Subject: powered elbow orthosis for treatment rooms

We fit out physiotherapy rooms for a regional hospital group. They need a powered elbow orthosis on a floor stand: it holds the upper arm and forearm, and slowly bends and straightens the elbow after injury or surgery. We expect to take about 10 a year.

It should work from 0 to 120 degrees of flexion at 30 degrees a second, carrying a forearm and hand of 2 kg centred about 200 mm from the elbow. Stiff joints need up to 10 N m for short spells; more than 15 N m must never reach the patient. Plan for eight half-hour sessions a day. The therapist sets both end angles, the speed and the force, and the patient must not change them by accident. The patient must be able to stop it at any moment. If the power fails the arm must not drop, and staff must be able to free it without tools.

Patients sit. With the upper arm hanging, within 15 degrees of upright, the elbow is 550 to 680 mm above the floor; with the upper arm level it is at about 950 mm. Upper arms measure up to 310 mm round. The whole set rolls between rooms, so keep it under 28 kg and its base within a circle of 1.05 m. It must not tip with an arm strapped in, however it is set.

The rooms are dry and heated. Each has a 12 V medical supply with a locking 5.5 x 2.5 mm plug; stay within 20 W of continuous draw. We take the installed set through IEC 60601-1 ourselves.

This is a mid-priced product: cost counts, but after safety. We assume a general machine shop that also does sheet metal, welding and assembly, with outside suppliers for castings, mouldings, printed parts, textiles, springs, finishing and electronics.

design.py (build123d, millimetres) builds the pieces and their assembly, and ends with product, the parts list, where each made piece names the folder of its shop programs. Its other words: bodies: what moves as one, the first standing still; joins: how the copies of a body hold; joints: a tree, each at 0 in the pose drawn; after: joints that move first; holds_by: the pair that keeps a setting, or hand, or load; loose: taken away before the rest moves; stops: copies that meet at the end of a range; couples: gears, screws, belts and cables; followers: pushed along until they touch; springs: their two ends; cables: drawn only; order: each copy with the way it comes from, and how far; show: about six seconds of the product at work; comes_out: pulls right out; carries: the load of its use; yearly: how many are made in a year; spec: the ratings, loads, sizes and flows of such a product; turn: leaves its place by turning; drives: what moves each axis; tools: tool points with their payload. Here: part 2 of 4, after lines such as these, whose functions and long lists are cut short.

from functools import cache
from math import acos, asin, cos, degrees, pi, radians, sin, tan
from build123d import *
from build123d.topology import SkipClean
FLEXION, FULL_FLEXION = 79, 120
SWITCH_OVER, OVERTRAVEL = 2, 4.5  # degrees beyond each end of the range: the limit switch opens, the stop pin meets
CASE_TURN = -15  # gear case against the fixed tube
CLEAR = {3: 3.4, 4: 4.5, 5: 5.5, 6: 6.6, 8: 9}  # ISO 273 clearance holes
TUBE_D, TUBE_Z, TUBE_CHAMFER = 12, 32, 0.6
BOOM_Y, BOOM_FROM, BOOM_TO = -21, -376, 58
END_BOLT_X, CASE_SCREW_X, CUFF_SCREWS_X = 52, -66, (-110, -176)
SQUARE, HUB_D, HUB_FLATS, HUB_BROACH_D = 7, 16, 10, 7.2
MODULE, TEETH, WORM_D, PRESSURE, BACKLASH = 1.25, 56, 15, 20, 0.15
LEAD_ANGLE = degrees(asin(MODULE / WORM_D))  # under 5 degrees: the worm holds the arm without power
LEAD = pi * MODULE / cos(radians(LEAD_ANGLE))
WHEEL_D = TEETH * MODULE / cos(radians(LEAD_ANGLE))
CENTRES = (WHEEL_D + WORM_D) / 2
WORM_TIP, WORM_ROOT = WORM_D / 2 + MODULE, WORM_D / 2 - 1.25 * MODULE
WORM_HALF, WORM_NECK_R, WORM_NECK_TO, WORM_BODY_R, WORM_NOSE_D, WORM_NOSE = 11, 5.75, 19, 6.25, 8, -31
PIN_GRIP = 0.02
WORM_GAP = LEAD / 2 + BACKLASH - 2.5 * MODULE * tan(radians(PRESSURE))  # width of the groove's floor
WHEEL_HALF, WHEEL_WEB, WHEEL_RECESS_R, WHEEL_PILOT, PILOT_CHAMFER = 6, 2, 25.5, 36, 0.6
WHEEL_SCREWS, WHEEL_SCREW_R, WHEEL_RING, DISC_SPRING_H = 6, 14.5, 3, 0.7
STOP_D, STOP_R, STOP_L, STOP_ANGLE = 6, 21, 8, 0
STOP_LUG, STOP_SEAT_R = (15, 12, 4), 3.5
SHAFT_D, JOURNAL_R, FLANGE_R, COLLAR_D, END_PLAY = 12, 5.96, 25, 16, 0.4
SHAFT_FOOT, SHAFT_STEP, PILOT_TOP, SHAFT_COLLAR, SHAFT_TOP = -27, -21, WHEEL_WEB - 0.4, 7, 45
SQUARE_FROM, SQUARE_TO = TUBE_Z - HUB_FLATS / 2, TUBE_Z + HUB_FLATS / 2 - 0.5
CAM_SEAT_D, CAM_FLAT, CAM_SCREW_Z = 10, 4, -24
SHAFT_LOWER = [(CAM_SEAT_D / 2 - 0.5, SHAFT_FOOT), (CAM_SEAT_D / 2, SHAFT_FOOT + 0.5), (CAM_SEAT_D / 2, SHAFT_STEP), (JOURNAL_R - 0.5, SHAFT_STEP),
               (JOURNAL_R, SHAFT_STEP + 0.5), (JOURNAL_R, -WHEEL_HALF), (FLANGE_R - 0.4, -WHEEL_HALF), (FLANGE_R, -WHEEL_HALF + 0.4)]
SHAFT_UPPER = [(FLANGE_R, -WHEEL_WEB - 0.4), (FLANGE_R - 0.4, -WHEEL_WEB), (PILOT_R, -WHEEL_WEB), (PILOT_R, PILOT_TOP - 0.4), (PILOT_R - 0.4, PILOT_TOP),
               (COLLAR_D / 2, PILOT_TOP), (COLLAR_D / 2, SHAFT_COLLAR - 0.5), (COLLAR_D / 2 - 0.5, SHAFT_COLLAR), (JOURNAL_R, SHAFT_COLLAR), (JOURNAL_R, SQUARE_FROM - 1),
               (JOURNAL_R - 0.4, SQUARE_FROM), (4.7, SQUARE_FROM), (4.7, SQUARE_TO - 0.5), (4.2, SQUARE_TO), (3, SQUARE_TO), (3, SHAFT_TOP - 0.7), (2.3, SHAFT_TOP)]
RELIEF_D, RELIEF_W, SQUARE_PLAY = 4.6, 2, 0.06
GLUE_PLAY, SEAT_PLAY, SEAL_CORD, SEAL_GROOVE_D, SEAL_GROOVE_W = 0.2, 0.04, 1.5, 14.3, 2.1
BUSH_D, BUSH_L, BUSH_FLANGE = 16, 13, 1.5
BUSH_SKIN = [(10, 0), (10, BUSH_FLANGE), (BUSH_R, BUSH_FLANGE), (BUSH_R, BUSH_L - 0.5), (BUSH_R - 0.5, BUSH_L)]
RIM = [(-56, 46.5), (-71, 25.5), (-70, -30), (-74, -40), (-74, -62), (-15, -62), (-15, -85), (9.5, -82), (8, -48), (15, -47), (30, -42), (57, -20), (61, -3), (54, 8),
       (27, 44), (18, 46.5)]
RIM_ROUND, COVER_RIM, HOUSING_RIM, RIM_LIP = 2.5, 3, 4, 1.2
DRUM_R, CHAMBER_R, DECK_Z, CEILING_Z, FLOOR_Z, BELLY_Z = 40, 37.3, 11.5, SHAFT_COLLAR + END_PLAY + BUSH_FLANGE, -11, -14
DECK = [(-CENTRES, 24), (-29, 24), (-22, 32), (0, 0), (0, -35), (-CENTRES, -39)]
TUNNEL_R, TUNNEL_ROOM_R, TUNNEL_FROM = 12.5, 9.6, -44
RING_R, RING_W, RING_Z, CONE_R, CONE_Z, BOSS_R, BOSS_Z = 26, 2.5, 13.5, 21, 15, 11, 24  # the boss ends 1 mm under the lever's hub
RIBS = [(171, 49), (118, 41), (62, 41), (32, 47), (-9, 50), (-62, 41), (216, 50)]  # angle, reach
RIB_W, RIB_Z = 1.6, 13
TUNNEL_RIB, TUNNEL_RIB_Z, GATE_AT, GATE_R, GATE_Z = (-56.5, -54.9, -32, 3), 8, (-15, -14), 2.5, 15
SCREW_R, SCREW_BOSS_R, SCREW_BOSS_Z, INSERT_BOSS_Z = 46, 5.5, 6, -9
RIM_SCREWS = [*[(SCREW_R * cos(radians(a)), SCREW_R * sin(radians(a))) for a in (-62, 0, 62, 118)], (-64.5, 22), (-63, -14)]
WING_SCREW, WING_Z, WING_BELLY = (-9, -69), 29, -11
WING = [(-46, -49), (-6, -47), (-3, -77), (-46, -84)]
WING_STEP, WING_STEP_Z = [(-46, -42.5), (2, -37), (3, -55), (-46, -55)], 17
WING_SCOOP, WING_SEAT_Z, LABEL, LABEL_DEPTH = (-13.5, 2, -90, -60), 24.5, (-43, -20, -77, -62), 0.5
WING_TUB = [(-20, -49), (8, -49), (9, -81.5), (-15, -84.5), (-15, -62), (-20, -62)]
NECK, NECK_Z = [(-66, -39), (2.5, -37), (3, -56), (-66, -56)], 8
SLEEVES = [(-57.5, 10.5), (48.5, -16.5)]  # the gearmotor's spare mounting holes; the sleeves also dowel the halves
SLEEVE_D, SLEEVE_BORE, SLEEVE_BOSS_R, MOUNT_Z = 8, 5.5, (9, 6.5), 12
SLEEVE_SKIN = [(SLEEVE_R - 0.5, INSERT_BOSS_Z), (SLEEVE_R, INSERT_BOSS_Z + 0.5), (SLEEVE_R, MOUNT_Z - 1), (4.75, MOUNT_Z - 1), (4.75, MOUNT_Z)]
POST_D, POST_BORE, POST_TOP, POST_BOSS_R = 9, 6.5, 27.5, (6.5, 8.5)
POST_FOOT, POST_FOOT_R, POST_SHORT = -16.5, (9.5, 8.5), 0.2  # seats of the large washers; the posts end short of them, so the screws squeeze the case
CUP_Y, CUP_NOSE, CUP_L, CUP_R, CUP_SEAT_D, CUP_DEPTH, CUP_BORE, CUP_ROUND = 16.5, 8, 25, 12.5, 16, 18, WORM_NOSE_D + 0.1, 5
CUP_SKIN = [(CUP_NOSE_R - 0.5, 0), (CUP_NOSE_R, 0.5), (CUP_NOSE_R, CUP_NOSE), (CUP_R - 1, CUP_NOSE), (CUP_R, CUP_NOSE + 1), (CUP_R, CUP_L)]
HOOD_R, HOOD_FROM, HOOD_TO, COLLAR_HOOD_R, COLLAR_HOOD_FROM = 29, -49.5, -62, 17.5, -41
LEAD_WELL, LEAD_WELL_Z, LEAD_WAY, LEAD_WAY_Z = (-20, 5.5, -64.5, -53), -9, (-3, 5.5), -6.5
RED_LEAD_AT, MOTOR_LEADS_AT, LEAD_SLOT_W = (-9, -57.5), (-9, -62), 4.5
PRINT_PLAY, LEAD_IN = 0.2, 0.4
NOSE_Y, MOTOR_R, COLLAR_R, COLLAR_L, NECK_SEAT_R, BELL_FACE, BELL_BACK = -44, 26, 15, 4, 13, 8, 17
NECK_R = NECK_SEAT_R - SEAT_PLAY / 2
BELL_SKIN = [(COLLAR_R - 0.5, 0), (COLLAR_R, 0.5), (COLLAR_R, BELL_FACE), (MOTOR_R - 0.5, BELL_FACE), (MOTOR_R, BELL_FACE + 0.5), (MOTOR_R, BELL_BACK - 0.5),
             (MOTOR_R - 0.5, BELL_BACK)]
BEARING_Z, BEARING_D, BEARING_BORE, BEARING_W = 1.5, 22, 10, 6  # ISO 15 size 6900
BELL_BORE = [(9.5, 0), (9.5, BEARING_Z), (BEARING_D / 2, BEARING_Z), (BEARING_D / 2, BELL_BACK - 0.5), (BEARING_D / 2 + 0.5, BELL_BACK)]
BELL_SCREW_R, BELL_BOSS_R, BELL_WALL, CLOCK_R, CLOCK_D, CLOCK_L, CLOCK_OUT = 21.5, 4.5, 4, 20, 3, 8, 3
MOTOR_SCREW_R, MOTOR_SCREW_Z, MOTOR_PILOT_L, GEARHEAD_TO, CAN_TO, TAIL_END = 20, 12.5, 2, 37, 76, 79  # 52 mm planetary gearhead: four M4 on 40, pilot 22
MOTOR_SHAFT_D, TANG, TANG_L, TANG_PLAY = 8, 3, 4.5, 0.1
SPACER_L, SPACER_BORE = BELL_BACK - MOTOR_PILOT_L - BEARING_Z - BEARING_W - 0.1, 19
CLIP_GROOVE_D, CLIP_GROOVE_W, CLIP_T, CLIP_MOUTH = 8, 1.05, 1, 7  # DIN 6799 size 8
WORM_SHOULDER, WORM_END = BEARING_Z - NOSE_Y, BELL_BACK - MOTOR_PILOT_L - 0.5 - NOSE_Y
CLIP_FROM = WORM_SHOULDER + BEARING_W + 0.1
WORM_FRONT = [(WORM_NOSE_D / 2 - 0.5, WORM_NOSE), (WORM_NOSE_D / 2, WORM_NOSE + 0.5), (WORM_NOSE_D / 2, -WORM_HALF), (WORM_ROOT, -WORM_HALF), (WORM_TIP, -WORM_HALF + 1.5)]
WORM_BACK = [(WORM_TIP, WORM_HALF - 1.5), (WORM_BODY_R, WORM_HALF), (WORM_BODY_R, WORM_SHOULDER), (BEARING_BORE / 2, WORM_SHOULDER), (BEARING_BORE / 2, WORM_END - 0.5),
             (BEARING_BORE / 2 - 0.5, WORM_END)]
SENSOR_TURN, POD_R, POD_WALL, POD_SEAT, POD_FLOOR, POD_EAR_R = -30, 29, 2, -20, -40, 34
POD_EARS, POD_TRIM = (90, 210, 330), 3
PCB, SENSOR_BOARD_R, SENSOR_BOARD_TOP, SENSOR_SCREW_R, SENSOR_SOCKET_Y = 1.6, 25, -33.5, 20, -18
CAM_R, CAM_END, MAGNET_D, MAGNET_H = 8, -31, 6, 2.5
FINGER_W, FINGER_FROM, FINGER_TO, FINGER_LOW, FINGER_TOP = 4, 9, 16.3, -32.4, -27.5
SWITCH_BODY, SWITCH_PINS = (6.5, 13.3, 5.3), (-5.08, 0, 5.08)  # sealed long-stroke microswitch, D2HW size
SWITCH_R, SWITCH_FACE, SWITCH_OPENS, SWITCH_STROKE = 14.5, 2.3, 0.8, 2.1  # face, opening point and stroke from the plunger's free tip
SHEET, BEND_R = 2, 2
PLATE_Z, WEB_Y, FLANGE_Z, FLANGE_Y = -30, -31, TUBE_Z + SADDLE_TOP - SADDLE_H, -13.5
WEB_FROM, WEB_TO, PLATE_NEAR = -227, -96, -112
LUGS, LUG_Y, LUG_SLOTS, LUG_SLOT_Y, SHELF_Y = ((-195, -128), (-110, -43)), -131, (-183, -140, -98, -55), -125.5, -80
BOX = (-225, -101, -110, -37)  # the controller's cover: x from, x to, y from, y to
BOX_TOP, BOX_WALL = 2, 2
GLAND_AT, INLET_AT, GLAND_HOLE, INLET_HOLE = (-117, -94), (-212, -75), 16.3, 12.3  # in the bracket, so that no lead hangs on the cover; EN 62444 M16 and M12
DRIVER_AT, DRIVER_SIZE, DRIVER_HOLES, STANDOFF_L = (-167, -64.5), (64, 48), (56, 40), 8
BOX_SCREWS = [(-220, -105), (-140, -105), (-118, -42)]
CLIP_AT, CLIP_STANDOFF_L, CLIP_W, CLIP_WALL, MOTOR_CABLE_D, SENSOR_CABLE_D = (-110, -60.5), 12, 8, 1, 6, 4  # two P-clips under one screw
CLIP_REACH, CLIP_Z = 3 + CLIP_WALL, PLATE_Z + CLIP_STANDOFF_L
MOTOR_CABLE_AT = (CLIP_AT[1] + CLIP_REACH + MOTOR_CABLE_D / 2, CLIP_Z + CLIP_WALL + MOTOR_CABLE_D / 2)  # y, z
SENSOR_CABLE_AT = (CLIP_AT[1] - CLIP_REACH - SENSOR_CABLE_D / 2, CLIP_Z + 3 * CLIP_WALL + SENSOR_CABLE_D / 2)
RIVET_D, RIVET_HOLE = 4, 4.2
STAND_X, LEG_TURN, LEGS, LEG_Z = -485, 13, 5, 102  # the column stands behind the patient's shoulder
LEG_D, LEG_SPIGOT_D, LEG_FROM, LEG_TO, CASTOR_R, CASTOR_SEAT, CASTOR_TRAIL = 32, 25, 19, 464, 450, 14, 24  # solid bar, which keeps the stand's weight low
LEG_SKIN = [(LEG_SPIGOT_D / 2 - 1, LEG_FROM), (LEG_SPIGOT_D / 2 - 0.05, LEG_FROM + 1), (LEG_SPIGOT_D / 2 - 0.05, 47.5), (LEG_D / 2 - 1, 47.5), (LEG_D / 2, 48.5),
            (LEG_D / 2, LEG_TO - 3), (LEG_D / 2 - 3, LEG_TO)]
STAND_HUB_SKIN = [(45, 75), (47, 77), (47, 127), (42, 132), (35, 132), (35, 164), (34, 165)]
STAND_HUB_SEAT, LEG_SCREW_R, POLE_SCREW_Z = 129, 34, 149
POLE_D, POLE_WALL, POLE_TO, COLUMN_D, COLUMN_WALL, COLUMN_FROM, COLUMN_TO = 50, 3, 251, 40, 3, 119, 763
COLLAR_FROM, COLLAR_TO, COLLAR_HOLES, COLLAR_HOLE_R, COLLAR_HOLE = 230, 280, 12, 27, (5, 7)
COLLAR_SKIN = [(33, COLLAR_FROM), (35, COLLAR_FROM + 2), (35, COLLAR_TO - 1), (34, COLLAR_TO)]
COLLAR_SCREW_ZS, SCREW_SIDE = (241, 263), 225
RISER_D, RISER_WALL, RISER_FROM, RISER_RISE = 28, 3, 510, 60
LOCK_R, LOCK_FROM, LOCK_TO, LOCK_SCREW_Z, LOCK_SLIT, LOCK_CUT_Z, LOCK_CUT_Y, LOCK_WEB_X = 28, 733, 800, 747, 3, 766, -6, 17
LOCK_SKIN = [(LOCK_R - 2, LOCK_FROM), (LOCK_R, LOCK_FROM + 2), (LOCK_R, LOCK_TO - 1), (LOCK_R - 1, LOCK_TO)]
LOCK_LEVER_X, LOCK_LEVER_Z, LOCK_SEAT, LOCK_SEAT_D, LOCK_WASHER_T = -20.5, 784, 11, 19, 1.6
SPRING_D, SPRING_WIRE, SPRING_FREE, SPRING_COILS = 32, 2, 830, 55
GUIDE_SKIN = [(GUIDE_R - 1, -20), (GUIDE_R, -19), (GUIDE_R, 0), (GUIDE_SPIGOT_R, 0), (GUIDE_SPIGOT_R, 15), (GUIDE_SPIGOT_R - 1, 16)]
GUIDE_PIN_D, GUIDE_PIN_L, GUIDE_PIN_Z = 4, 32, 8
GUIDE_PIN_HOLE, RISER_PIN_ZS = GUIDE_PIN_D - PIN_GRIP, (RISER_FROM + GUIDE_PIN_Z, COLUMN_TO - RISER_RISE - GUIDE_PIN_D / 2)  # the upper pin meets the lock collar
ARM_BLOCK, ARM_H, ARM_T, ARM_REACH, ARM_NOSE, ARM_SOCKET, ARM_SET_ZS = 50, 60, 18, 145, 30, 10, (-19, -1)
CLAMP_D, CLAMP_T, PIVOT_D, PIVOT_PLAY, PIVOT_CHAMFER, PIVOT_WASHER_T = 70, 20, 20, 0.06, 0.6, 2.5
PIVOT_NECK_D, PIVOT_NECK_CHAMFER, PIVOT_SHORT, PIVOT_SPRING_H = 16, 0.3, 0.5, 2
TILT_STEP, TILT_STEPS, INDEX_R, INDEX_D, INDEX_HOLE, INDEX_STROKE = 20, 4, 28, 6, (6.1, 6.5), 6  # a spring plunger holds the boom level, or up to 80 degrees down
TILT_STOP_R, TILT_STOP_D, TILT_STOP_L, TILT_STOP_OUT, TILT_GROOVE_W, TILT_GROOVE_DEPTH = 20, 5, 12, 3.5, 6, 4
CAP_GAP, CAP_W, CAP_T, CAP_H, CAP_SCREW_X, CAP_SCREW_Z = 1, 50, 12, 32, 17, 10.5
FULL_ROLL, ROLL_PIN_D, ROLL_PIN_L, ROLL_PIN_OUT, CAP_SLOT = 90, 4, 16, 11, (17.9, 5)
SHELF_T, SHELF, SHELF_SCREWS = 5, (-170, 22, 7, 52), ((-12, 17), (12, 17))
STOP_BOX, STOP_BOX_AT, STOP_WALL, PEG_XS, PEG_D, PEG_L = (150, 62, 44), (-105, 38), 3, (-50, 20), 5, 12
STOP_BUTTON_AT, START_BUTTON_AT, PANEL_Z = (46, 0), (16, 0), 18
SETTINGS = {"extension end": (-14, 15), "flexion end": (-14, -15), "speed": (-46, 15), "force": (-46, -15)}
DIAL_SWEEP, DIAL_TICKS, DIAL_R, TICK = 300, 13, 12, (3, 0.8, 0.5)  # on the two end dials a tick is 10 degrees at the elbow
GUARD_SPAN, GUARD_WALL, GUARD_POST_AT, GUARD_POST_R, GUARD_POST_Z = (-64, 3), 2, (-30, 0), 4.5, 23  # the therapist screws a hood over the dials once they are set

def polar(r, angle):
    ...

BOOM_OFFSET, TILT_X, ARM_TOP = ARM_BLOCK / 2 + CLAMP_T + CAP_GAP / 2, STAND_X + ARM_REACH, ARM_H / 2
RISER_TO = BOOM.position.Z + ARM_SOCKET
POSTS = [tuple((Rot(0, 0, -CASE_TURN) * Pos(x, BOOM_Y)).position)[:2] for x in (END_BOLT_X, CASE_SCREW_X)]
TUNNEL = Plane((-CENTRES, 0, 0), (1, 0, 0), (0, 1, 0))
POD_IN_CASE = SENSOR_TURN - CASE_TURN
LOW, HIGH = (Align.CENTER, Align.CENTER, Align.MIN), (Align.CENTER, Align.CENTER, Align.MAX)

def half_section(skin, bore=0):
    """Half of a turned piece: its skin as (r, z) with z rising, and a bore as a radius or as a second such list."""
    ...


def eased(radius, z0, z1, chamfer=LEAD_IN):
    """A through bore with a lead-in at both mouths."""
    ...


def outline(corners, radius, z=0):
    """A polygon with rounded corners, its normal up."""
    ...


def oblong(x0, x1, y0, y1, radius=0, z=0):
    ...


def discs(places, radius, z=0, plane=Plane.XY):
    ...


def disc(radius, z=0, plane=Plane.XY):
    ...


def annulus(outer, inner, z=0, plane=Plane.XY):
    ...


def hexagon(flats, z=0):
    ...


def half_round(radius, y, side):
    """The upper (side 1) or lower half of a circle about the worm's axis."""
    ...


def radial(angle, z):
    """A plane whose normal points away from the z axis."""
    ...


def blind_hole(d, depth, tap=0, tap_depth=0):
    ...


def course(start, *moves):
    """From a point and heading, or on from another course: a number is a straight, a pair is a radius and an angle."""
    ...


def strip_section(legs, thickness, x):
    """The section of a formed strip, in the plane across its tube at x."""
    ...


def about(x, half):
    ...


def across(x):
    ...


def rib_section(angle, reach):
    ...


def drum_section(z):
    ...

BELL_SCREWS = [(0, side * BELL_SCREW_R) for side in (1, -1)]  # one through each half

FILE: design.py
@cache
def worm_room():
    """What both halves leave free for bearing cup, worm and motor, and for the sleeves and posts that pass through them."""
    steps = [(CUP_SEAT_D / 2, CUP_Y - 0.1, CUP_Y + CUP_NOSE), (TUNNEL_ROOM_R, NOSE_Y, CUP_Y - 0.1), (COLLAR_R + 0.3, NOSE_Y - COLLAR_L - 0.3, NOSE_Y + 0.3),
             (NECK_SEAT_R, NOSE_Y - BELL_FACE, NOSE_Y), (MOTOR_R + 0.6, NOSE_Y - TAIL_END, NOSE_Y - BELL_FACE)]
    with BuildPart() as room:
        for radius, y0, y1 in steps:
            extrude(disc(radius, y0, TUNNEL), y1 - y0)
        extrude(oblong(*about(-CENTRES, CUP_R + 0.3), CUP_Y + CUP_NOSE - 0.1, CUP_Y + CUP_L + 0.2), 2 * CUP_R, both=True)
        extrude(discs([(-CLOCK_R, 0)], CLOCK_D / 2 + 0.1, NOSE_Y - BELL_FACE, TUNNEL), CLOCK_OUT + 0.5)
        extrude(discs(BELL_SCREWS, CLEAR[4] / 2, NOSE_Y - BELL_FACE, TUNNEL), BELL_WALL)
        extrude(discs(BELL_SCREWS, 3.8, NOSE_Y - BELL_FACE + BELL_WALL, TUNNEL), 2 * BELL_WALL)
        extrude(discs(SLEEVES, SLEEVE_D / 2), 20, both=True)
        extrude(discs(POSTS, POST_D / 2), 20, both=True)
    return room.part


def make_gear_cover():
    with BuildPart() as wing:
        extrude(outline(WING, 3), WING_Z)
        fillet(wing.edges().group_by(Axis.Z)[-1], 1.5)
        extrude(oblong(*WING_SCOOP, 4.4, WING_Z), WING_SEAT_Z - WING_Z, mode=Mode.SUBTRACT)
        extrude(oblong(*LABEL, 1, WING_Z), -LABEL_DEPTH, mode=Mode.SUBTRACT)
    with BuildSketch(Plane.XY.offset(COVER_RIM)) as tray:
        add(outline(RIM, RIM_ROUND))
        offset(amount=-RIM_LIP)
    with BuildPart() as cover:
        extrude(outline(RIM, RIM_ROUND), COVER_RIM + RIM_LIP)
        extrude(tray.sketch, RIM_LIP, dir=(0, 0, 1), mode=Mode.SUBTRACT)
        extrude(outline(WING_STEP, 3.5), WING_STEP_Z)
        revolve(drum_section(DECK_Z), Axis.Z)
        extrude(outline(DECK, 2), DECK_Z)
        extrude(outline(NECK, 4), NECK_Z)
        extrude(half_round(TUNNEL_R, TUNNEL_FROM, 1), CUP_Y + CUP_NOSE - TUNNEL_FROM)
        extrude(half_round(COLLAR_HOOD_R, HOOD_TO, 1), COLLAR_HOOD_FROM - HOOD_TO)
        extrude(half_round(HOOD_R, HOOD_TO, 1), HOOD_FROM - HOOD_TO)
        extrude(discs(BELL_SCREWS[1:], BELL_BOSS_R, NOSE_Y - BELL_FACE, TUNNEL), BELL_WALL)
        add(wing.part)
        # ring, cone and ribs round the shaft's boss
        extrude(annulus(RING_R, RING_R - RING_W), RING_Z)
        revolve(half_section([(CONE_R, 0), (CONE_R, DECK_Z + 0.8), (BOSS_R, CONE_Z), (BOSS_R, BOSS_Z - 1), (BOSS_R - 1, BOSS_Z)]), Axis.Z)
        for angle, reach in RIBS:
            extrude(rib_section(angle, reach), RIB_W / 2, both=True)
        extrude(oblong(*TUNNEL_RIB), TUNNEL_RIB_Z)
        # bosses
        extrude(discs([GATE_AT], GATE_R), GATE_Z)
        extrude(discs(RIM_SCREWS, SCREW_BOSS_R), SCREW_BOSS_Z)
        for place, radius in zip(SLEEVES + POSTS, SLEEVE_BOSS_R + POST_BOSS_R):
            extrude(discs([place], radius), MOUNT_Z)
        extrude(discs(POSTS, 6.4, MOUNT_Z), 20, mode=Mode.SUBTRACT)
        extrude(discs(SLEEVES, 5, MOUNT_Z - 1), 20, mode=Mode.SUBTRACT)
        extrude(discs(RIM_SCREWS, 4, SCREW_BOSS_Z), 20, mode=Mode.SUBTRACT)
        extrude(discs([*RIM_SCREWS, WING_SCREW], 2.25), WING_Z, mode=Mode.SUBTRACT)
        # rooms
        add(worm_room(), mode=Mode.SUBTRACT)
        extrude(disc(CHAMBER_R), CEILING_Z, mode=Mode.SUBTRACT)
        extrude(oblong(-20, -7.5, *LEAD_WELL[2:], 2), WING_SEAT_Z - 3, mode=Mode.SUBTRACT)
        seat, seal = BUSH_D / 2, CEILING_Z - BUSH_FLANGE + BUSH_L
        revolve(half_section([(seat + 0.5, CEILING_Z), (seat, CEILING_Z + 0.5), (seat, seal), (SEAL_GROOVE_D / 2, seal), (SEAL_GROOVE_D / 2, seal + SEAL_GROOVE_W),
                              (SHAFT_D / 2 + 0.3, seal + SEAL_GROOVE_W), (SHAFT_D / 2 + 0.3, BOSS_Z)]), Axis.Z, mode=Mode.SUBTRACT)
    return cover.part


STOP_ENDS = [(STOP_ANGLE - CASE_TURN - OVERTRAVEL, -1), (STOP_ANGLE - CASE_TURN + FULL_FLEXION + OVERTRAVEL, 1)]  # the pin's angle, and the side of its lug
STOP_SEATS = [tuple((Rot(0, 0, angle) * Pos(STOP_R, side * (STOP_D / 2 - STOP_SEAT_R))).position)[:2] for angle, side in STOP_ENDS]


def make_gear_housing():
    ears = [polar(POD_EAR_R, a + POD_IN_CASE) for a in POD_EARS]
    thrust = -WHEEL_HALF - BUSH_FLANGE
    with BuildPart() as housing:
        extrude(outline(RIM, RIM_ROUND), -HOUSING_RIM)
        revolve(drum_section(BELLY_Z), Axis.Z)
        extrude(outline(DECK, 2), -DECK_Z)
        extrude(outline(WING_TUB, 2), WING_BELLY)
        extrude(outline(NECK, 4), -NECK_Z)
        extrude(half_round(TUNNEL_R, TUNNEL_FROM, -1), CUP_Y + CUP_NOSE - TUNNEL_FROM)
        extrude(half_round(COLLAR_HOOD_R, HOOD_TO, -1), COLLAR_HOOD_FROM - HOOD_TO)
        extrude(half_round(HOOD_R, HOOD_TO, -1), HOOD_FROM - HOOD_TO)
        extrude(discs(RIM_SCREWS, SCREW_BOSS_R), INSERT_BOSS_Z)
        for place, radius in zip(SLEEVES, SLEEVE_BOSS_R):
            extrude(discs([place], radius), INSERT_BOSS_Z)
        extrude(discs(BELL_SCREWS[:1], BELL_BOSS_R, NOSE_Y - BELL_FACE, TUNNEL), BELL_WALL)
        for place, radius, foot in zip(POSTS, POST_BOSS_R, POST_FOOT_R):
            with Locations(place):
                add(lathed([(foot, POST_FOOT), (radius, -HOUSING_RIM), (radius, 0)]))
        # seat of the sensor cover
        extrude(annulus(POD_R, POD_R - 4), POD_SEAT)
        extrude(annulus(POD_R - POD_WALL - PRINT_PLAY, POD_R - 4), POD_SEAT - 2)
        extrude(discs(ears, 4.5), POD_SEAT)
        # rooms
        add(worm_room(), mode=Mode.SUBTRACT)
        extrude(disc(CHAMBER_R), FLOOR_Z, mode=Mode.SUBTRACT)
        extrude(oblong(*LEAD_WELL, 2), LEAD_WELL_Z, mode=Mode.SUBTRACT)
        extrude(oblong(*LEAD_WAY, -90, LEAD_WELL[2] + 3), LEAD_WAY_Z, mode=Mode.SUBTRACT)
        with BuildSketch():
            SlotArc(Edge.make_line(RED_LEAD_AT, MOTOR_LEADS_AT), LEAD_SLOT_W)
        extrude(amount=WING_BELLY, mode=Mode.SUBTRACT)
        extrude(disc(BOSS_R, thrust), -(BUSH_L - 0.5))
        # stop lugs just beyond both ends of the range, each with a round seat for the pin
        with BuildSketch(Plane.XY.offset(FLOOR_Z)):
            for angle, side in STOP_ENDS:
                with Locations(Rot(0, 0, angle) * Pos(STOP_R + 2.5, side * (STOP_LUG[1] / 2 + 1))):
                    Rectangle(*STOP_LUG[:2])
            with Locations(*STOP_SEATS):
                Circle(STOP_SEAT_R, mode=Mode.SUBTRACT)
        extrude(amount=STOP_LUG[2])
        seat = BUSH_D / 2
        revolve(half_section([(seat, POD_SEAT - 1), (seat, thrust - 0.5), (seat + 0.5, thrust)]), Axis.Z, mode=Mode.SUBTRACT)
        extrude(discs([*RIM_SCREWS, WING_SCREW], 2.5), -7.5, mode=Mode.SUBTRACT)
        extrude(discs(ears, 2, POD_SEAT), 6.5, mode=Mode.SUBTRACT)
    return housing.part


def make_mounting_sleeve():
    with BuildPart() as sleeve:
        revolve(half_section(SLEEVE_SKIN, SLEEVE_BORE / 2), Axis.Z)
    return sleeve.part


def make_bearing_cup():
    with BuildPart() as cup:
        revolve(half_section(CUP_SKIN), Axis.Z)
        fillet(cup.edges().sort_by(Axis.Z)[-1], CUP_ROUND)
        with Locations(Rot(180, 0, 0)):
            add(blind_hole(CUP_BORE, CUP_DEPTH), mode=Mode.SUBTRACT)
        Cone(CUP_BORE / 2 + LEAD_IN, CUP_BORE / 2, LEAD_IN, align=LOW, mode=Mode.SUBTRACT)
    return cup.part


def make_output_bush():
    with BuildPart() as bush:
        revolve(half_section(BUSH_SKIN, eased(SHAFT_D / 2, 0, BUSH_L)), Axis.Z)
    return bush.part


def make_output_shaft():
    with BuildPart() as shaft:
        revolve(half_section(SHAFT_LOWER + SHAFT_UPPER), Axis.Z)
        extrude(annulus(4, RELIEF_D / 2, SQUARE_TO), RELIEF_W, mode=Mode.SUBTRACT)
        with BuildSketch(Plane.XY.offset(SQUARE_FROM)):
            Circle(SHAFT_D)
            Rectangle(SQUARE - SQUARE_PLAY, SQUARE - SQUARE_PLAY, mode=Mode.SUBTRACT)
        extrude(amount=SQUARE_TO - SQUARE_FROM, mode=Mode.SUBTRACT)
        extrude(oblong(-SHAFT_D, -CAM_FLAT, -SHAFT_D, SHAFT_D, z=SHAFT_STEP), SHAFT_FOOT - SHAFT_STEP, mode=Mode.SUBTRACT)
        extrude(disc(1.5, plane=radial(0, CAM_SCREW_Z)), SHAFT_D, both=True, mode=Mode.SUBTRACT)
        extrude(discs(WHEEL_HOLES, 2, -WHEEL_HALF), PILOT_TOP + WHEEL_HALF, mode=Mode.SUBTRACT)
        extrude(discs([polar(STOP_R, STOP_ANGLE)], (STOP_D - PIN_GRIP) / 2, -WHEEL_HALF), WHEEL_HALF - WHEEL_WEB, mode=Mode.SUBTRACT)
    return shaft.part


WHEEL_HOLES = [polar(WHEEL_SCREW_R, (k + 0.5) * 360 / WHEEL_SCREWS) for k in range(WHEEL_SCREWS)]
WHEEL_TWIST = degrees(2 * WHEEL_HALF * tan(radians(LEAD_ANGLE)) / (WHEEL_D / 2))


def wheel_teeth():
    """Involute teeth in the wheel's lower face; in its middle plane a tooth stands on the x axis."""
    pressure = radians(PRESSURE)
    pitch, tip, root = WHEEL_D / 2, WHEEL_D / 2 + MODULE, WHEEL_D / 2 - 1.25 * MODULE
    base = pitch * cos(pressure)
    half = lambda r: degrees((pi / 2 - BACKLASH / 2 / MODULE) / TEETH + tan(pressure) - pressure - tan(acos(base / r)) + acos(base / r))
    with BuildSketch(Plane.XY.offset(-WHEEL_HALF)) as teeth:
        with BuildLine():
            for k in range(TEETH):
                middle = k * 360 / TEETH - WHEEL_TWIST / 2
                for side in (1, -1):
                    ThreePointArc(*[polar(r, middle + side * half(r)) for r in (root, pitch, tip)])
                ThreePointArc(*[polar(tip, middle + side * half(tip)) for side in (-1, 0, 1)])
                ThreePointArc(polar(root, middle + half(root)), polar(root, middle + 180 / TEETH), polar(root, middle + 360 / TEETH - half(root)))
        make_face()
    return teeth.sketch.face()


def make_worm_wheel():
    with BuildPart() as wheel:
        add(Solid.extrude_linear_with_rotation(wheel_teeth(), (0, 0, -WHEEL_HALF), (0, 0, 2 * WHEEL_HALF), WHEEL_TWIST))
        for side in (1, -1):
            extrude(disc(WHEEL_RECESS_R, side * WHEEL_WEB), side * WHEEL_HALF, mode=Mode.SUBTRACT)
        revolve(half_section(eased(WHEEL_PILOT / 2, -WHEEL_WEB, WHEEL_WEB, PILOT_CHAMFER)), Axis.Z, mode=Mode.SUBTRACT)
    return wheel.part


def make_wheel_ring():
    """The slip clutch's pressure plate; it rests on the wheel's web alone."""
    with BuildPart() as ring:
        extrude(annulus(FLANGE_R, COLLAR_D / 2 + 0.25), WHEEL_RING)
        extrude(discs(WHEEL_HOLES, CLEAR[4] / 2), WHEEL_RING, mode=Mode.SUBTRACT)
    return ring.part


def make_worm():
    """One start, right hand; at z = 0 the groove lies on the +x side."""
    flank, top = tan(radians(PRESSURE)), WORM_TIP + 0.3
    with BuildSketch(Plane.XZ) as groove:
        Polygon((WORM_ROOT, -WORM_GAP / 2), (top, -WORM_GAP / 2 - (top - WORM_ROOT) * flank), (top, WORM_GAP / 2 + (top - WORM_ROOT) * flank), (WORM_ROOT, WORM_GAP / 2),
                align=None)
    turn = Solid.sweep(groove.sketch.face(), Edge.make_helix(LEAD, LEAD, WORM_D / 2), is_frenet=True)
    with BuildPart() as worm:
        revolve(half_section(WORM_FRONT + WORM_BACK), Axis.Z)
        extrude(annulus(WORM_TIP, WORM_NECK_R, WORM_HALF), WORM_NECK_TO - WORM_HALF, mode=Mode.SUBTRACT)
        extrude(annulus(WORM_TIP, CLIP_GROOVE_D / 2, CLIP_FROM), CLIP_GROOVE_W, mode=Mode.SUBTRACT)
        extrude(oblong(*about(0, WORM_TIP), *about(0, TANG / 2), z=WORM_END), -TANG_L, mode=Mode.SUBTRACT)  # for the motor's tang
        for k in range(-4, 4):
            with Locations((0, 0, k * LEAD)):
                add(turn, mode=Mode.SUBTRACT)
    return worm.part


# ---- End bell
MOTOR_SCREWS, CLOCK = [polar(MOTOR_SCREW_R, 45 + 90 * k) for k in range(4)], (-CLOCK_R, 0)


def make_end_bell():
    with BuildPart() as bell:
        revolve(half_section(BELL_SKIN, BELL_BORE), Axis.Z)
        extrude(annulus(COLLAR_R + 1, NECK_R, COLLAR_L), BELL_FACE - COLLAR_L, mode=Mode.SUBTRACT)
        extrude(discs(MOTOR_SCREWS, CLEAR[4] / 2, BELL_FACE), BELL_BACK - BELL_FACE, mode=Mode.SUBTRACT)
        extrude(discs(MOTOR_SCREWS, 4, BELL_FACE), MOTOR_SCREW_Z - BELL_FACE, mode=Mode.SUBTRACT)
        extrude(discs(BELL_SCREWS, 2, BELL_FACE), BELL_BACK - BELL_FACE, mode=Mode.SUBTRACT)
        extrude(discs([CLOCK], (CLOCK_D - PIN_GRIP) / 2, BELL_FACE), BELL_BACK - BELL_FACE, mode=Mode.SUBTRACT)
    return bell.part


def make_bearing_spacer():
    """Between the bearing's outer ring and the motor's pilot."""
    with BuildPart() as spacer:
        extrude(annulus(BEARING_D / 2 - 0.05, SPACER_BORE / 2), SPACER_L)
    return spacer.part


# ---- Sensor pod
SENSOR_SCREWS = [polar(SENSOR_SCREW_R, a) for a in POD_EARS]
SWITCH_Z = SENSOR_BOARD_TOP + SWITCH_BODY[2] / 2
SWITCH_PLACES = [Rot(0, 0, angle - SENSOR_TURN) * Pos(SWITCH_R, side * (FINGER_W / 2 - SWITCH_OPENS), SWITCH_Z) * Rot(0, 0, side * 90)
                 for angle, side in ((-SWITCH_OVER, -1), (FULL_FLEXION + SWITCH_OVER, 1))]  # at the plunger's free tip, x into the switch


def make_limit_cam():
    """Its finger meets the limit switches head-on, and its end carries the sensor's magnet clear of the steel shaft."""
    with BuildPart() as cam:
        extrude(disc(CAM_R, CAM_END), SHAFT_STEP - CAM_END)
        with BuildSketch(Plane.XZ):
            Polygon((CAM_R - 1, CAM_END), (CAM_R, CAM_END), (FINGER_FROM, FINGER_LOW), (FINGER_TO, FINGER_LOW), (FINGER_TO, FINGER_TOP), (CAM_R - 1, FINGER_TOP + 3), align=None)
        extrude(amount=FINGER_W / 2, both=True)
        extrude(oblong(-CAM_R - 1, 1 - CAM_R, -CAM_R, CAM_R, z=FINGER_TOP), SHAFT_STEP - FINGER_TOP, mode=Mode.SUBTRACT)
        with BuildSketch(Plane.XY.offset(SHAFT_FOOT - 0.3)):
            Circle(CAM_SEAT_D / 2 + 0.1)
            with Locations((-CAM_FLAT, 0)):
                Rectangle(4, CAM_SEAT_D, align=(Align.MAX, Align.CENTER), mode=Mode.SUBTRACT)
        extrude(amount=10, mode=Mode.SUBTRACT)
        extrude(disc(1.7, plane=radial(180, CAM_SCREW_Z)), CAM_R, mode=Mode.SUBTRACT)
        extrude(disc((MAGNET_D + GLUE_PLAY) / 2, CAM_END), MAGNET_H, mode=Mode.SUBTRACT)
    return cam.part

def make_sensor_cover():
    with BuildPart() as cover:
        extrude(disc(POD_R, POD_SEAT), POD_FLOOR - POD_WALL - POD_SEAT)
        fillet(cover.edges().sort_by(Axis.Z)[0], 2)
        with BuildSketch(Plane.XY.offset(POD_SEAT)):
            for angle in POD_EARS:
                with PolarLocations(POD_EAR_R - 4, 1, angle):
                    RectangleRounded(17, 12, 4)
        extrude(amount=-3)
        extrude(disc(POD_R - POD_WALL, POD_SEAT), POD_FLOOR - POD_SEAT, mode=Mode.SUBTRACT)
        extrude(discs(SENSOR_SCREWS, 4, POD_FLOOR), SENSOR_BOARD_TOP - PCB - POD_FLOOR)
        extrude(discs(SENSOR_SCREWS, 2, SENSOR_BOARD_TOP - PCB), -5.5, mode=Mode.SUBTRACT)
        with BuildSketch(Plane.XY.offset(POD_SEAT)):
            for angle in POD_EARS:
                with PolarLocations(POD_EAR_R, 1, angle):
                    SlotCenterToCenter(POD_TRIM, CLEAR[3], rotation=90)
        extrude(amount=-3, mode=Mode.SUBTRACT)
        extrude(oblong(-8.5, 8.5, -POD_R - 1, -POD_R + 5, z=SENSOR_BOARD_TOP - 0.5), 7, mode=Mode.SUBTRACT)  # for the JST PH plug
    return cover.part


def make_sensor_board():
    with BuildPart() as board:
        extrude(disc(SENSOR_BOARD_R), PCB)
        extrude(discs(SENSOR_SCREWS, 1.6), PCB, mode=Mode.SUBTRACT)
    return board.part


def make_limit_switch():
    depth, length, height = SWITCH_BODY
    with BuildPart() as switch:
        extrude(oblong(SWITCH_FACE, SWITCH_FACE + depth, *about(0, length / 2), 0.4), height / 2, both=True)
        with Locations(*[(SWITCH_FACE + depth, y, -height / 2) for y in SWITCH_PINS]):
            Box(2.5, 0.9, 0.4, align=(Align.MIN, Align.CENTER, Align.MIN))
        extrude(disc(1.25, plane=across(SWITCH_FACE)), 3.5, mode=Mode.SUBTRACT)
    return switch.part


def make_switch_plunger():
    with BuildPart() as plunger:
        extrude(disc(1.2, plane=across(0)), SWITCH_FACE + 1.2)
        fillet(plunger.edges().sort_by(Axis.X)[0], 1)
    return plunger.part


# ---- Bracket and controller
DRIVER_SCREWS = [(DRIVER_AT[0] + i * DRIVER_HOLES[0] / 2, DRIVER_AT[1] + j * DRIVER_HOLES[1] / 2) for i in (-1, 1) for j in (-1, 1)]
WEB_FOOT = WEB_Y - SHEET - BEND_R
BRACKET_PLAN = [(WEB_FROM, WEB_FOOT), (WEB_FROM, PLATE_NEAR), (LUGS[0][0], PLATE_NEAR), (LUGS[0][0], LUG_Y), (LUGS[0][1], LUG_Y), (LUGS[0][1], PLATE_NEAR),
                (LUGS[1][0], PLATE_NEAR),
                (LUGS[1][0], LUG_Y), (LUGS[1][1], LUG_Y), (LUGS[1][1], SHELF_Y), (WEB_TO, SHELF_Y), (WEB_TO, WEB_FOOT)]
BRACKET_WEB = course((-FLANGE_Y, FLANGE_Z - SHEET / 2, 0), FLANGE_Y - WEB_Y - BEND_R, (BEND_R + SHEET / 2, -90), FLANGE_Z - PLATE_Z - 2 * (SHEET + BEND_R),
                     (BEND_R + SHEET / 2, 90))
BRACKET_ROUND, LUG_SLOT, STANDOFF_D = 2, (8, 4.5), 4.2


def make_bracket():
    with BuildPart() as bracket:
        with BuildSketch(Plane.XY.offset(PLATE_Z)) as plate:
            Polygon(*BRACKET_PLAN, align=None)
            fillet([v for v in plate.vertices() if v.Y < WEB_FOOT - 1], BRACKET_ROUND)
            with Locations(*[(x, LUG_SLOT_Y) for x in LUG_SLOTS]):
                SlotOverall(*LUG_SLOT, mode=Mode.SUBTRACT)
            with Locations(*BOX_SCREWS):
                Circle(CLEAR[3] / 2, mode=Mode.SUBTRACT)
            with Locations(*DRIVER_SCREWS, CLIP_AT):
                Circle(STANDOFF_D / 2, mode=Mode.SUBTRACT)
            for place, d in ((GLAND_AT, GLAND_HOLE), (INLET_AT, INLET_HOLE)):
                with Locations(place):
                    Circle(d / 2, mode=Mode.SUBTRACT)
        extrude(amount=SHEET)
        extrude(strip_section(BRACKET_WEB, SHEET, WEB_FROM), WEB_TO - WEB_FROM, dir=(1, 0, 0))
        extrude(discs([(x, BOOM_Y) for x in CUFF_SCREWS_X], CLEAR[5] / 2, FLANGE_Z), -SHEET, mode=Mode.SUBTRACT)
    return bracket.part


def make_controller_cover():
    x0, x1, y0, y1 = BOX
    floor = PLATE_Z + SHEET
    with BuildPart() as cover:
        extrude(oblong(*BOX, 4, floor), BOX_TOP - floor)
        fillet(cover.edges().group_by(Axis.Z)[-1], 2)
        extrude(oblong(x0 + BOX_WALL, x1 - BOX_WALL, y0 + BOX_WALL, y1 - BOX_WALL, 2, floor), BOX_TOP - BOX_WALL - floor, mode=Mode.SUBTRACT)
        extrude(discs(BOX_SCREWS, 4, floor), 9)
        extrude(discs(BOX_SCREWS, 2, floor), 6.5, mode=Mode.SUBTRACT)
        with BuildSketch(across(x1)):  # open at the rim: the cover lifts off both cables
            for (y, z), d in ((MOTOR_CABLE_AT, MOTOR_CABLE_D), (SENSOR_CABLE_AT, SENSOR_CABLE_D)):
                with Locations((y, floor)):
                    SlotCenterToCenter(2 * (z - floor), d + 2, rotation=90)
        extrude(amount=-BOX_WALL, mode=Mode.SUBTRACT)
        with BuildSketch(Plane.XY.offset(BOX_TOP)):
            with Locations(DRIVER_AT), GridLocations(7, 1, 8, 1):
                SlotOverall(30, 2.5, rotation=90)
        extrude(amount=-BOX_WALL, mode=Mode.SUBTRACT)
    return cover.part


def make_driver_board():
    with BuildPart() as board:
        with BuildSketch():
            Rectangle(*DRIVER_SIZE)
            with GridLocations(*DRIVER_HOLES, 2, 2):
                Circle(1.6, mode=Mode.SUBTRACT)
        extrude(amount=PCB)
    return board.part


# ---- Stand
def two_bores(lower, upper, foot, step, top):
    """The bore of a collar that sits on one tube and guides a thinner one."""
    return [(lower + 0.5, foot), (lower, foot + 0.5), (lower, step), (upper, step), (upper, top - 0.5), (upper + 0.5, top)]


LEG_ANGLES = [k * 360 / LEGS for k in range(LEGS)]
POLE_BORE = [(0, COLUMN_FROM), (COLUMN_D / 2 + 0.1, COLUMN_FROM), (COLUMN_D / 2 + 0.1, STAND_HUB_SEAT), (POLE_D / 2 + 0.1, STAND_HUB_SEAT),
             (POLE_D / 2 + 0.1, STAND_HUB_SKIN[-1][1] - 0.5), (POLE_D / 2 + 0.6, STAND_HUB_SKIN[-1][1])]
COLLAR_BORE = two_bores(POLE_D / 2 + 0.1, COLUMN_D / 2 + 0.1, COLLAR_FROM, POLE_TO, COLLAR_TO)
LOCK_BORE = two_bores(COLUMN_D / 2 + 0.1, RISER_D / 2 + 0.05, LOCK_FROM, COLUMN_TO, LOCK_TO)
LOCK_PLANE = Plane((LOCK_LEVER_X, 0, LOCK_LEVER_Z), (0, 0, 1), (0, 1, 0))
SPRING_L, CASTOR_SEAT_W = RISER_FROM + GUIDE_SKIN[0][1] - COLUMN_FROM, 20


def make_stand_hub():
    foot, rim = STAND_HUB_SKIN[0][1], STAND_HUB_SKIN[1][0]
    with BuildPart() as hub:
        revolve(half_section(STAND_HUB_SKIN, POLE_BORE), Axis.Z)
        for angle in LEG_ANGLES:
            with Locations(radial(angle, LEG_Z).offset(rim)):
                add(blind_hole(LEG_SPIGOT_D, rim - LEG_FROM), mode=Mode.SUBTRACT)
        extrude(discs([polar(LEG_SCREW_R, a) for a in LEG_ANGLES], 4, foot), LEG_Z - foot, mode=Mode.SUBTRACT)
        extrude(disc(4, plane=radial(SCREW_SIDE, POLE_SCREW_Z)), rim, mode=Mode.SUBTRACT)
    return hub.part


def make_leg():
    """Along z; the castor is on the +x side."""
    with BuildPart() as leg:
        revolve(half_section(LEG_SKIN), Axis.Z)
        extrude(oblong(CASTOR_SEAT, LEG_D, *about(0, LEG_D), z=CASTOR_R), CASTOR_SEAT_W / 2, both=True, mode=Mode.SUBTRACT)
        extrude(disc(5, plane=radial(0, CASTOR_R)), LEG_D, both=True, mode=Mode.SUBTRACT)
    return leg.part


def make_pole():
    with BuildPart() as pole:
        extrude(annulus(POLE_D / 2, POLE_D / 2 - POLE_WALL, STAND_HUB_SEAT), POLE_TO - STAND_HUB_SEAT)
    return pole.part


def make_column():
    with BuildPart() as column:
        extrude(annulus(COLUMN_D / 2, COLUMN_D / 2 - COLUMN_WALL, COLUMN_FROM), COLUMN_TO - COLUMN_FROM)
    return column.part


def make_column_collar():
    with BuildPart() as collar:
        revolve(half_section(COLLAR_SKIN, COLLAR_BORE), Axis.Z)
        with Locations((0, 0, COLLAR_TO)), PolarLocations(COLLAR_HOLE_R, COLLAR_HOLES):
            add(blind_hole(*COLLAR_HOLE), mode=Mode.SUBTRACT)
        for z in COLLAR_SCREW_ZS:
            extrude(disc(4, plane=radial(SCREW_SIDE, z)), POLE_D, mode=Mode.SUBTRACT)
    return collar.part


def make_riser():
    with BuildPart() as riser:
        extrude(annulus(RISER_D / 2, RISER_D / 2 - RISER_WALL, RISER_FROM), RISER_TO - RISER_FROM)
        for z in RISER_PIN_ZS:
            extrude(disc(GUIDE_PIN_HOLE / 2, plane=radial(90, z)), RISER_D, both=True, mode=Mode.SUBTRACT)
    return riser.part


def make_column_guide():
    with BuildPart() as guide:
        revolve(half_section(GUIDE_SKIN), Axis.Z)
        extrude(disc(GUIDE_PIN_D / 2 + 0.1, plane=radial(90, GUIDE_PIN_Z)), RISER_D, both=True, mode=Mode.SUBTRACT)
    return guide.part


def make_column_spring():
    with BuildPart() as spring:
        extrude(annulus(SPRING_D / 2, SPRING_D / 2 - SPRING_WIRE), SPRING_L)
    return spring.part


def make_lock_collar():
    """One jaw of its upper half is cut free, and hinges on a thin web opposite the slit; the lever draws it onto the riser."""
    with BuildPart() as collar:
        revolve(half_section(LOCK_SKIN, LOCK_BORE), Axis.Z)
        extrude(oblong(*about(0, LOCK_R), LOCK_CUT_Y, LOCK_R, z=LOCK_CUT_Z), LOCK_SLIT, mode=Mode.SUBTRACT)
        extrude(oblong(-LOCK_R, 0, *about(0, LOCK_SLIT / 2), z=LOCK_CUT_Z), LOCK_TO - LOCK_CUT_Z, mode=Mode.SUBTRACT)
        extrude(oblong(LOCK_WEB_X, LOCK_R, *about(0, LOCK_R), z=LOCK_CUT_Z), LOCK_TO - LOCK_CUT_Z, mode=Mode.SUBTRACT)
        extrude(disc(LOCK_SEAT_D / 2, LOCK_SEAT, LOCK_PLANE), LOCK_R, mode=Mode.SUBTRACT)
        extrude(disc(CLEAR[8] / 2, plane=LOCK_PLANE), LOCK_R, mode=Mode.SUBTRACT)
        extrude(disc(4, plane=LOCK_PLANE), -LOCK_R, mode=Mode.SUBTRACT)
        extrude(disc(4, plane=radial(0, LOCK_SCREW_Z)), LOCK_R, mode=Mode.SUBTRACT)
    return collar.part


CAP_SCREWS = [(i * CAP_SCREW_X, j * CAP_SCREW_Z) for i, j in ((-1, -1), (1, -1), (1, 1), (-1, 1))]
ARM_SOCKET_D, ARM_TAP_DEPTH, CLAMP_TAP_DEPTH, PIVOT_TAP_DEPTH = RISER_D + 0.1, 14, 9, 20
ARM_BACK = Plane((ARM_REACH, ARM_T - ARM_BLOCK / 2, 0), (1, 0, 0), (0, 1, 0))  # on the tilt axis; its z points away from the patient
FULL_TILT, TILT_OVER = TILT_STEP * TILT_STEPS, round(degrees((TILT_GROOVE_W - TILT_STOP_D) / 2 / TILT_STOP_R), 2)
INDEX_HOLES = [polar(INDEX_R, 180 + k * TILT_STEP) for k in range(TILT_STEPS + 1)]
CLAMP_FACE, PIVOT_R, PIVOT_NECK_R = -CAP_GAP / 2, (PIVOT_D - PIVOT_PLAY) / 2, PIVOT_NECK_D / 2
CLAMP_BACK = CLAMP_FACE - CLAMP_T
PIVOT_STEP, PIVOT_END = CLAMP_BACK - ARM_T + PIVOT_SHORT, CLAMP_BACK - ARM_T - PIVOT_SPRING_H
CLAMP_SKIN = [(PIVOT_NECK_R - PIVOT_NECK_CHAMFER, PIVOT_END), (PIVOT_NECK_R, PIVOT_END + PIVOT_NECK_CHAMFER), (PIVOT_NECK_R, PIVOT_STEP),
              (PIVOT_R - PIVOT_CHAMFER, PIVOT_STEP), (PIVOT_R, PIVOT_STEP + PIVOT_CHAMFER), (PIVOT_R, CLAMP_BACK), (CLAMP_D / 2 - 1, CLAMP_BACK), (CLAMP_D / 2, CLAMP_BACK + 1),
              (CLAMP_D / 2, CLAMP_FACE - 1), (CLAMP_D / 2 - 1, CLAMP_FACE)]
PEGS = [(STOP_BOX_AT[0] + x, STOP_BOX_AT[1]) for x in PEG_XS]


def make_boom_arm():
    half = ARM_BLOCK / 2
    with BuildPart() as arm:
        extrude(oblong(-half, ARM_REACH + ARM_NOSE, -half, half), ARM_TOP, both=True)
        extrude(oblong(half, ARM_REACH + ARM_NOSE, ARM_T - half, half), ARM_TOP, both=True, mode=Mode.SUBTRACT)
        revolve(half_section([*eased(ARM_SOCKET_D / 2, -ARM_TOP, ARM_SOCKET, PIVOT_CHAMFER)[:2], (ARM_SOCKET_D / 2, ARM_SOCKET)]), Axis.Z, mode=Mode.SUBTRACT)
        for z in ARM_SET_ZS:
            extrude(disc(4, plane=radial(180, z)), half, mode=Mode.SUBTRACT)
        with Locations(*[(x, y, ARM_TOP) for x, y in SHELF_SCREWS]):
            add(blind_hole(4.2, ARM_TAP_DEPTH + 3, 5, ARM_TAP_DEPTH), mode=Mode.SUBTRACT)
        with Locations(ARM_BACK):
            add(lathed(eased(PIVOT_D / 2, -ARM_T, 0, PIVOT_CHAMFER)), mode=Mode.SUBTRACT)
        extrude(discs([(-INDEX_R, 0)], 6, plane=ARM_BACK), -ARM_T, mode=Mode.SUBTRACT)  # M12x1.5, for the index plunger
        extrude(discs([(TILT_STOP_R, 0)], (TILT_STOP_D - PIN_GRIP) / 2, plane=ARM_BACK), -ARM_T, mode=Mode.SUBTRACT)
    return arm.part


def make_boom_clamp():
    """Along its pivot; the fixed tube lies along x. Its back has the plunger's holes, and a groove for the pin that ends the tilt."""
    with BuildPart() as clamp:
        revolve(half_section(CLAMP_SKIN), Axis.Z)
        extrude(disc(TUBE_D / 2, plane=Plane.YZ), CLAMP_D, both=True, mode=Mode.SUBTRACT)
        with Locations(*[(x, y, CLAMP_FACE) for x, y in CAP_SCREWS]):
            add(blind_hole(4.2, CLAMP_TAP_DEPTH + 3, 5, CLAMP_TAP_DEPTH), mode=Mode.SUBTRACT)
        with Locations(*[Pos(x, y, CLAMP_BACK) * Rot(180, 0, 0) for x, y in INDEX_HOLES]):
            add(blind_hole(*INDEX_HOLE), mode=Mode.SUBTRACT)
        with Locations(Pos(0, 0, PIVOT_END) * Rot(180, 0, 0)):
            add(blind_hole(8.5, PIVOT_TAP_DEPTH + 5, 10, PIVOT_TAP_DEPTH), mode=Mode.SUBTRACT)
        with BuildSketch(Plane.XY.offset(CLAMP_BACK)):
            SlotArc(Edge.make_circle(TILT_STOP_R, end_angle=FULL_TILT, start_angle=0), TILT_GROOVE_W)
        extrude(amount=TILT_GROOVE_DEPTH, dir=(0, 0, 1), mode=Mode.SUBTRACT)
    return clamp.part


def make_clamp_cap():
    """The fixed tube lies along x; the cap is below it."""
    with BuildPart() as cap:
        extrude(oblong(*about(0, CAP_W / 2), *about(0, CAP_H / 2), z=-CAP_GAP / 2), -CAP_T)
        extrude(disc(TUBE_D / 2, plane=Plane.YZ), CAP_W, both=True, mode=Mode.SUBTRACT)
        extrude(discs(CAP_SCREWS, CLEAR[5] / 2), -CAP_T - CAP_GAP, mode=Mode.SUBTRACT)
        with BuildSketch():
            SlotOverall(*CAP_SLOT, rotation=90)
        extrude(amount=-CAP_T - CAP_GAP, mode=Mode.SUBTRACT)
    return cap.part


def make_stop_shelf():
    with BuildPart() as shelf:
        extrude(oblong(*SHELF, 8), SHELF_T)
        extrude(discs(SHELF_SCREWS, CLEAR[5] / 2), SHELF_T, mode=Mode.SUBTRACT)
        extrude(discs(PEGS, (PEG_D - PIN_GRIP) / 2), SHELF_T, mode=Mode.SUBTRACT)
    return shelf.part


# ---- Hand pendant
LID_SCREWS = [(i * (STOP_BOX[0] / 2 - 5), j * (STOP_BOX[1] / 2 - 5)) for i in (-1, 1) for j in (-1, 1)]


def make_stop_box():
    length, width, height = STOP_BOX
    pegs = [(x, 0) for x in PEG_XS]
    with BuildPart() as box:
        extrude(oblong(*about(0, length / 2), *about(0, width / 2), 5), height)
        fillet(box.edges().group_by(Axis.Z)[0], 3)
        extrude(oblong(*about(0, length / 2 - STOP_WALL), *about(0, width / 2 - STOP_WALL), 2, STOP_WALL), height, mode=Mode.SUBTRACT)
        extrude(discs(LID_SCREWS, 4, STOP_WALL), height - STOP_WALL)
        extrude(discs(LID_SCREWS, 2, height), -6.5, mode=Mode.SUBTRACT)
        extrude(discs(pegs, PEG_D), PEG_L - 2)
        extrude(discs(pegs, PEG_D / 2 + 0.4), PEG_L - 4, mode=Mode.SUBTRACT)
        extrude(discs([(0, PANEL_Z)], GLAND_HOLE / 2, plane=across(-length / 2)), STOP_WALL, mode=Mode.SUBTRACT)
    return box.part


def make_stop_box_lid():
    length, width, _ = STOP_BOX
    with BuildPart() as lid:
        extrude(oblong(*about(0, length / 2), *about(0, width / 2), 5), STOP_WALL)
        fillet(lid.edges().group_by(Axis.Z)[-1], 1)
        extrude(discs(LID_SCREWS, 1.7), STOP_WALL, mode=Mode.SUBTRACT)
        extrude(discs([STOP_BUTTON_AT], 11.2), STOP_WALL, mode=Mode.SUBTRACT)  # IEC 60947-5-1 hole, 22 mm
        extrude(discs([START_BUTTON_AT], 6.15), STOP_WALL, mode=Mode.SUBTRACT)
        extrude(discs(SETTINGS.values(), 5.15), STOP_WALL, mode=Mode.SUBTRACT)
        with BuildSketch(Plane.XY.offset(STOP_WALL)):
            with Locations(*SETTINGS.values()), PolarLocations(DIAL_R, DIAL_TICKS, -DIAL_SWEEP / 2, DIAL_SWEEP, endpoint=True):
                Rectangle(*TICK[:2])
        extrude(amount=-TICK[2], mode=Mode.SUBTRACT)
        extrude(discs([GUARD_POST_AT], GUARD_POST_R), GUARD_POST_Z)
        extrude(discs([GUARD_POST_AT], 2.5, GUARD_POST_Z), -9, mode=Mode.SUBTRACT)
    return lid.part


def make_dial_guard():
    """It rests on the lid's post, and its sides reach down over the lid's edges."""
    x0, x1 = GUARD_SPAN
    inside = STOP_BOX[1] / 2 + 2 * PRINT_PLAY
    with BuildPart() as guard:
        extrude(oblong(x0, x1, *about(0, inside + GUARD_WALL), 3), GUARD_POST_Z + GUARD_WALL)
        fillet(guard.edges().group_by(Axis.Z)[-1], 2)
        extrude(oblong(x0 + GUARD_WALL, x1 - GUARD_WALL, *about(0, inside), 1), GUARD_POST_Z, mode=Mode.SUBTRACT)
        extrude(oblong(x0, x1, *about(0, inside)), STOP_WALL + 2 * PRINT_PLAY, mode=Mode.SUBTRACT)
        extrude(discs([GUARD_POST_AT], CLEAR[4] / 2, GUARD_POST_Z), GUARD_WALL, mode=Mode.SUBTRACT)
    return guard.part


# ---- Bought parts
def lathed(skin, bore=0):
    with BuildPart() as piece:
        revolve(half_section(skin, bore), Axis.Z)
    return piece.part


def shank(d, length):
    return [(0.39 * d, -length), (d / 2, 0.11 * d - length), (d / 2, 0)]


def cap_screw(d, length):
    head, key = {3: (5.5, 2.5), 4: (7, 3), 5: (8.5, 4), 10: (16, 8)}[d]
    with BuildPart() as screw:
        revolve(half_section([*shank(d, length), (head / 2, 0), (head / 2, 0.9 * d), (0.45 * head, d)]), Axis.Z)
        extrude(hexagon(key, d), -0.55 * d, mode=Mode.SUBTRACT)
    return screw.part


def button_screw(d, length):
    head, key = 1.9 * d, {4: 2.5, 5: 3}[d]
    with BuildPart() as screw:
        with BuildSketch(Plane.XZ):
            with BuildLine():
                Polyline((0.39 * d, 0.55 * d), (0, 0.55 * d), (0, -length), *shank(d, length), (head / 2, 0), (head / 2, 0.08 * d))
                ThreePointArc((head / 2, 0.08 * d), (0.72 * d, 0.37 * d), (0.39 * d, 0.55 * d))
            make_face()
        revolve(axis=Axis.Z)
        extrude(hexagon(key, 0.55 * d), -0.33 * d, mode=Mode.SUBTRACT)
    return screw.part


def wing_screw():
    with BuildPart() as screw:
        revolve(half_section([*shank(6, 20), (6.5, 0), (5, 8)]), Axis.Z)
        with BuildSketch(Plane.YZ):
            add(outline([(-6, 1), (6, 1), (17.5, 9), (14, 18), (3, 7), (-3, 7), (-14, 18), (-17.5, 9)], 2))
        extrude(amount=1.2, both=True)
    return screw.part


def set_screw(d, length):
    with BuildPart() as screw:
        revolve(half_section(shank(d, length)), Axis.Z)
        extrude(hexagon(d / 2), -0.4 * d, mode=Mode.SUBTRACT)
    return screw.part


def hex_body(flats, height, bore, above=(), below=()):
    with BuildPart() as piece:
        extrude(hexagon(flats), height)
        revolve(half_section([(flats / 2, 0), (0.6 * flats, 0.06 * flats), (0.6 * flats, height - 0.06 * flats), (flats / 2, height)]), Axis.Z, mode=Mode.INTERSECT)
        for skin in (above, below):
            if skin:
                revolve(half_section(skin), Axis.Z)
        if bore:
            Cylinder(bore / 2, 100, mode=Mode.SUBTRACT)
    return piece.part


def dome_nut():
    with BuildPart() as nut:
        add(hex_body(10, 4.8, 0, [(4.75, 4.8), (4.75, 7.25)]))
        with Locations((0, 0, 7.25)):
            Sphere(4.75, arc_size1=0, align=LOW)
        Cylinder(3, 7.2, align=LOW, mode=Mode.SUBTRACT)
    return nut.part


def sleeve(outer, inner, z0, z1):
    return lathed([(outer / 2, z0), (outer / 2, z1)], inner / 2)


def dowel(d, length):
    return lathed([(0.4 * d, 0), (d / 2, 0.1 * d), (d / 2, length - 0.1 * d), (0.4 * d, length)])


def tubular_rivet(grip):
    with BuildPart() as rivet:
        with BuildSketch(Plane.XZ):
            with BuildLine():
                Polyline((1.1, 1.4), (1.1, -grip - 0.9), (3, -grip - 0.9), (3.5, -grip), (RIVET_D / 2, -grip), (RIVET_D / 2, 0), (4.75, 0))
                ThreePointArc((4.75, 0), (3, 1), (1.1, 1.4))
            make_face()
        revolve(axis=Axis.Z)
    return rivet.part


def o_ring():
    with BuildPart() as ring:
        Torus((SHAFT_D + SEAL_CORD) / 2, SEAL_CORD / 2)
    return ring.part


def e_clip():
    """It opens toward -x."""
    with BuildPart() as clip:
        with BuildSketch():
            add(annulus(8, CLIP_GROOVE_D / 2))
            Rectangle(8, CLIP_MOUTH, align=(Align.MAX, Align.CENTER), mode=Mode.SUBTRACT)
        extrude(amount=CLIP_T)
    return clip.part


def p_clip(d):
    """Its screw stands at the origin; the cable runs along x."""
    centre = (CLIP_REACH + d / 2, CLIP_WALL + d / 2)
    with BuildPart() as clip:
        with BuildSketch(Plane.YZ):
            add(oblong(-3, centre[0], 0, 2 * CLIP_WALL))
            with Locations(centre):
                Circle(d / 2 + CLIP_WALL)
                Circle(d / 2, mode=Mode.SUBTRACT)
        extrude(amount=CLIP_W / 2, both=True)
        extrude(disc(CLEAR[3] / 2), 2 * CLIP_WALL, mode=Mode.SUBTRACT)
    return clip.part


def cable_gland():
    return hex_body(19, 3.5, 8.4, [(7.6, 3.5), (7.6, 5.5), (10.6, 5.5), (10.6, 19), (10, 20), (7.6, 25)], [(8, -8), (8, 0)])


def clamping_lever():
    """Its handle lies toward -x."""
    with BuildPart() as lever:
        revolve(half_section([*shank(8, 32), (6.75, 0), (6.75, 6.5), (8.75, 6.5), (9.5, 26), (8, 31)]), Axis.Z)
        with BuildSketch(Plane.XZ):
            add(outline([(0, 14), (0, 28), (-78, 50), (-78, 42)], 2))
        extrude(amount=4.5, both=True)
    return lever.part


def index_plunger():
    return hex_body(14, 6, INDEX_D + 0.04, below=shank(12, 17))


def index_pin():
    return lathed([(INDEX_D / 2 - 0.5, -17 - INDEX_STROKE), (INDEX_D / 2, -16.5 - INDEX_STROKE), (INDEX_D / 2, 6), (7, 6), (7, 14), (12.5, 18), (12.5, 22), (10, 24)])


CASTOR_WHEEL_R, CASTOR_HALF, CASTOR_CROWN, CASTOR_BODY, CASTOR_HOOD = 37.5, 37, 26, 10, 32
CASTOR_AXLE = CASTOR_WHEEL_R - LEG_Z + CASTOR_SEAT


def castor_ball(more):
    """The shape round both wheels."""
    with BuildPart() as ball:
        extrude(disc(CASTOR_WHEEL_R + more, plane=Plane.XZ), CASTOR_HALF + more, both=True)
        fillet(ball.edges().filter_by(GeomType.CIRCLE), CASTOR_CROWN + more)
    return ball.part
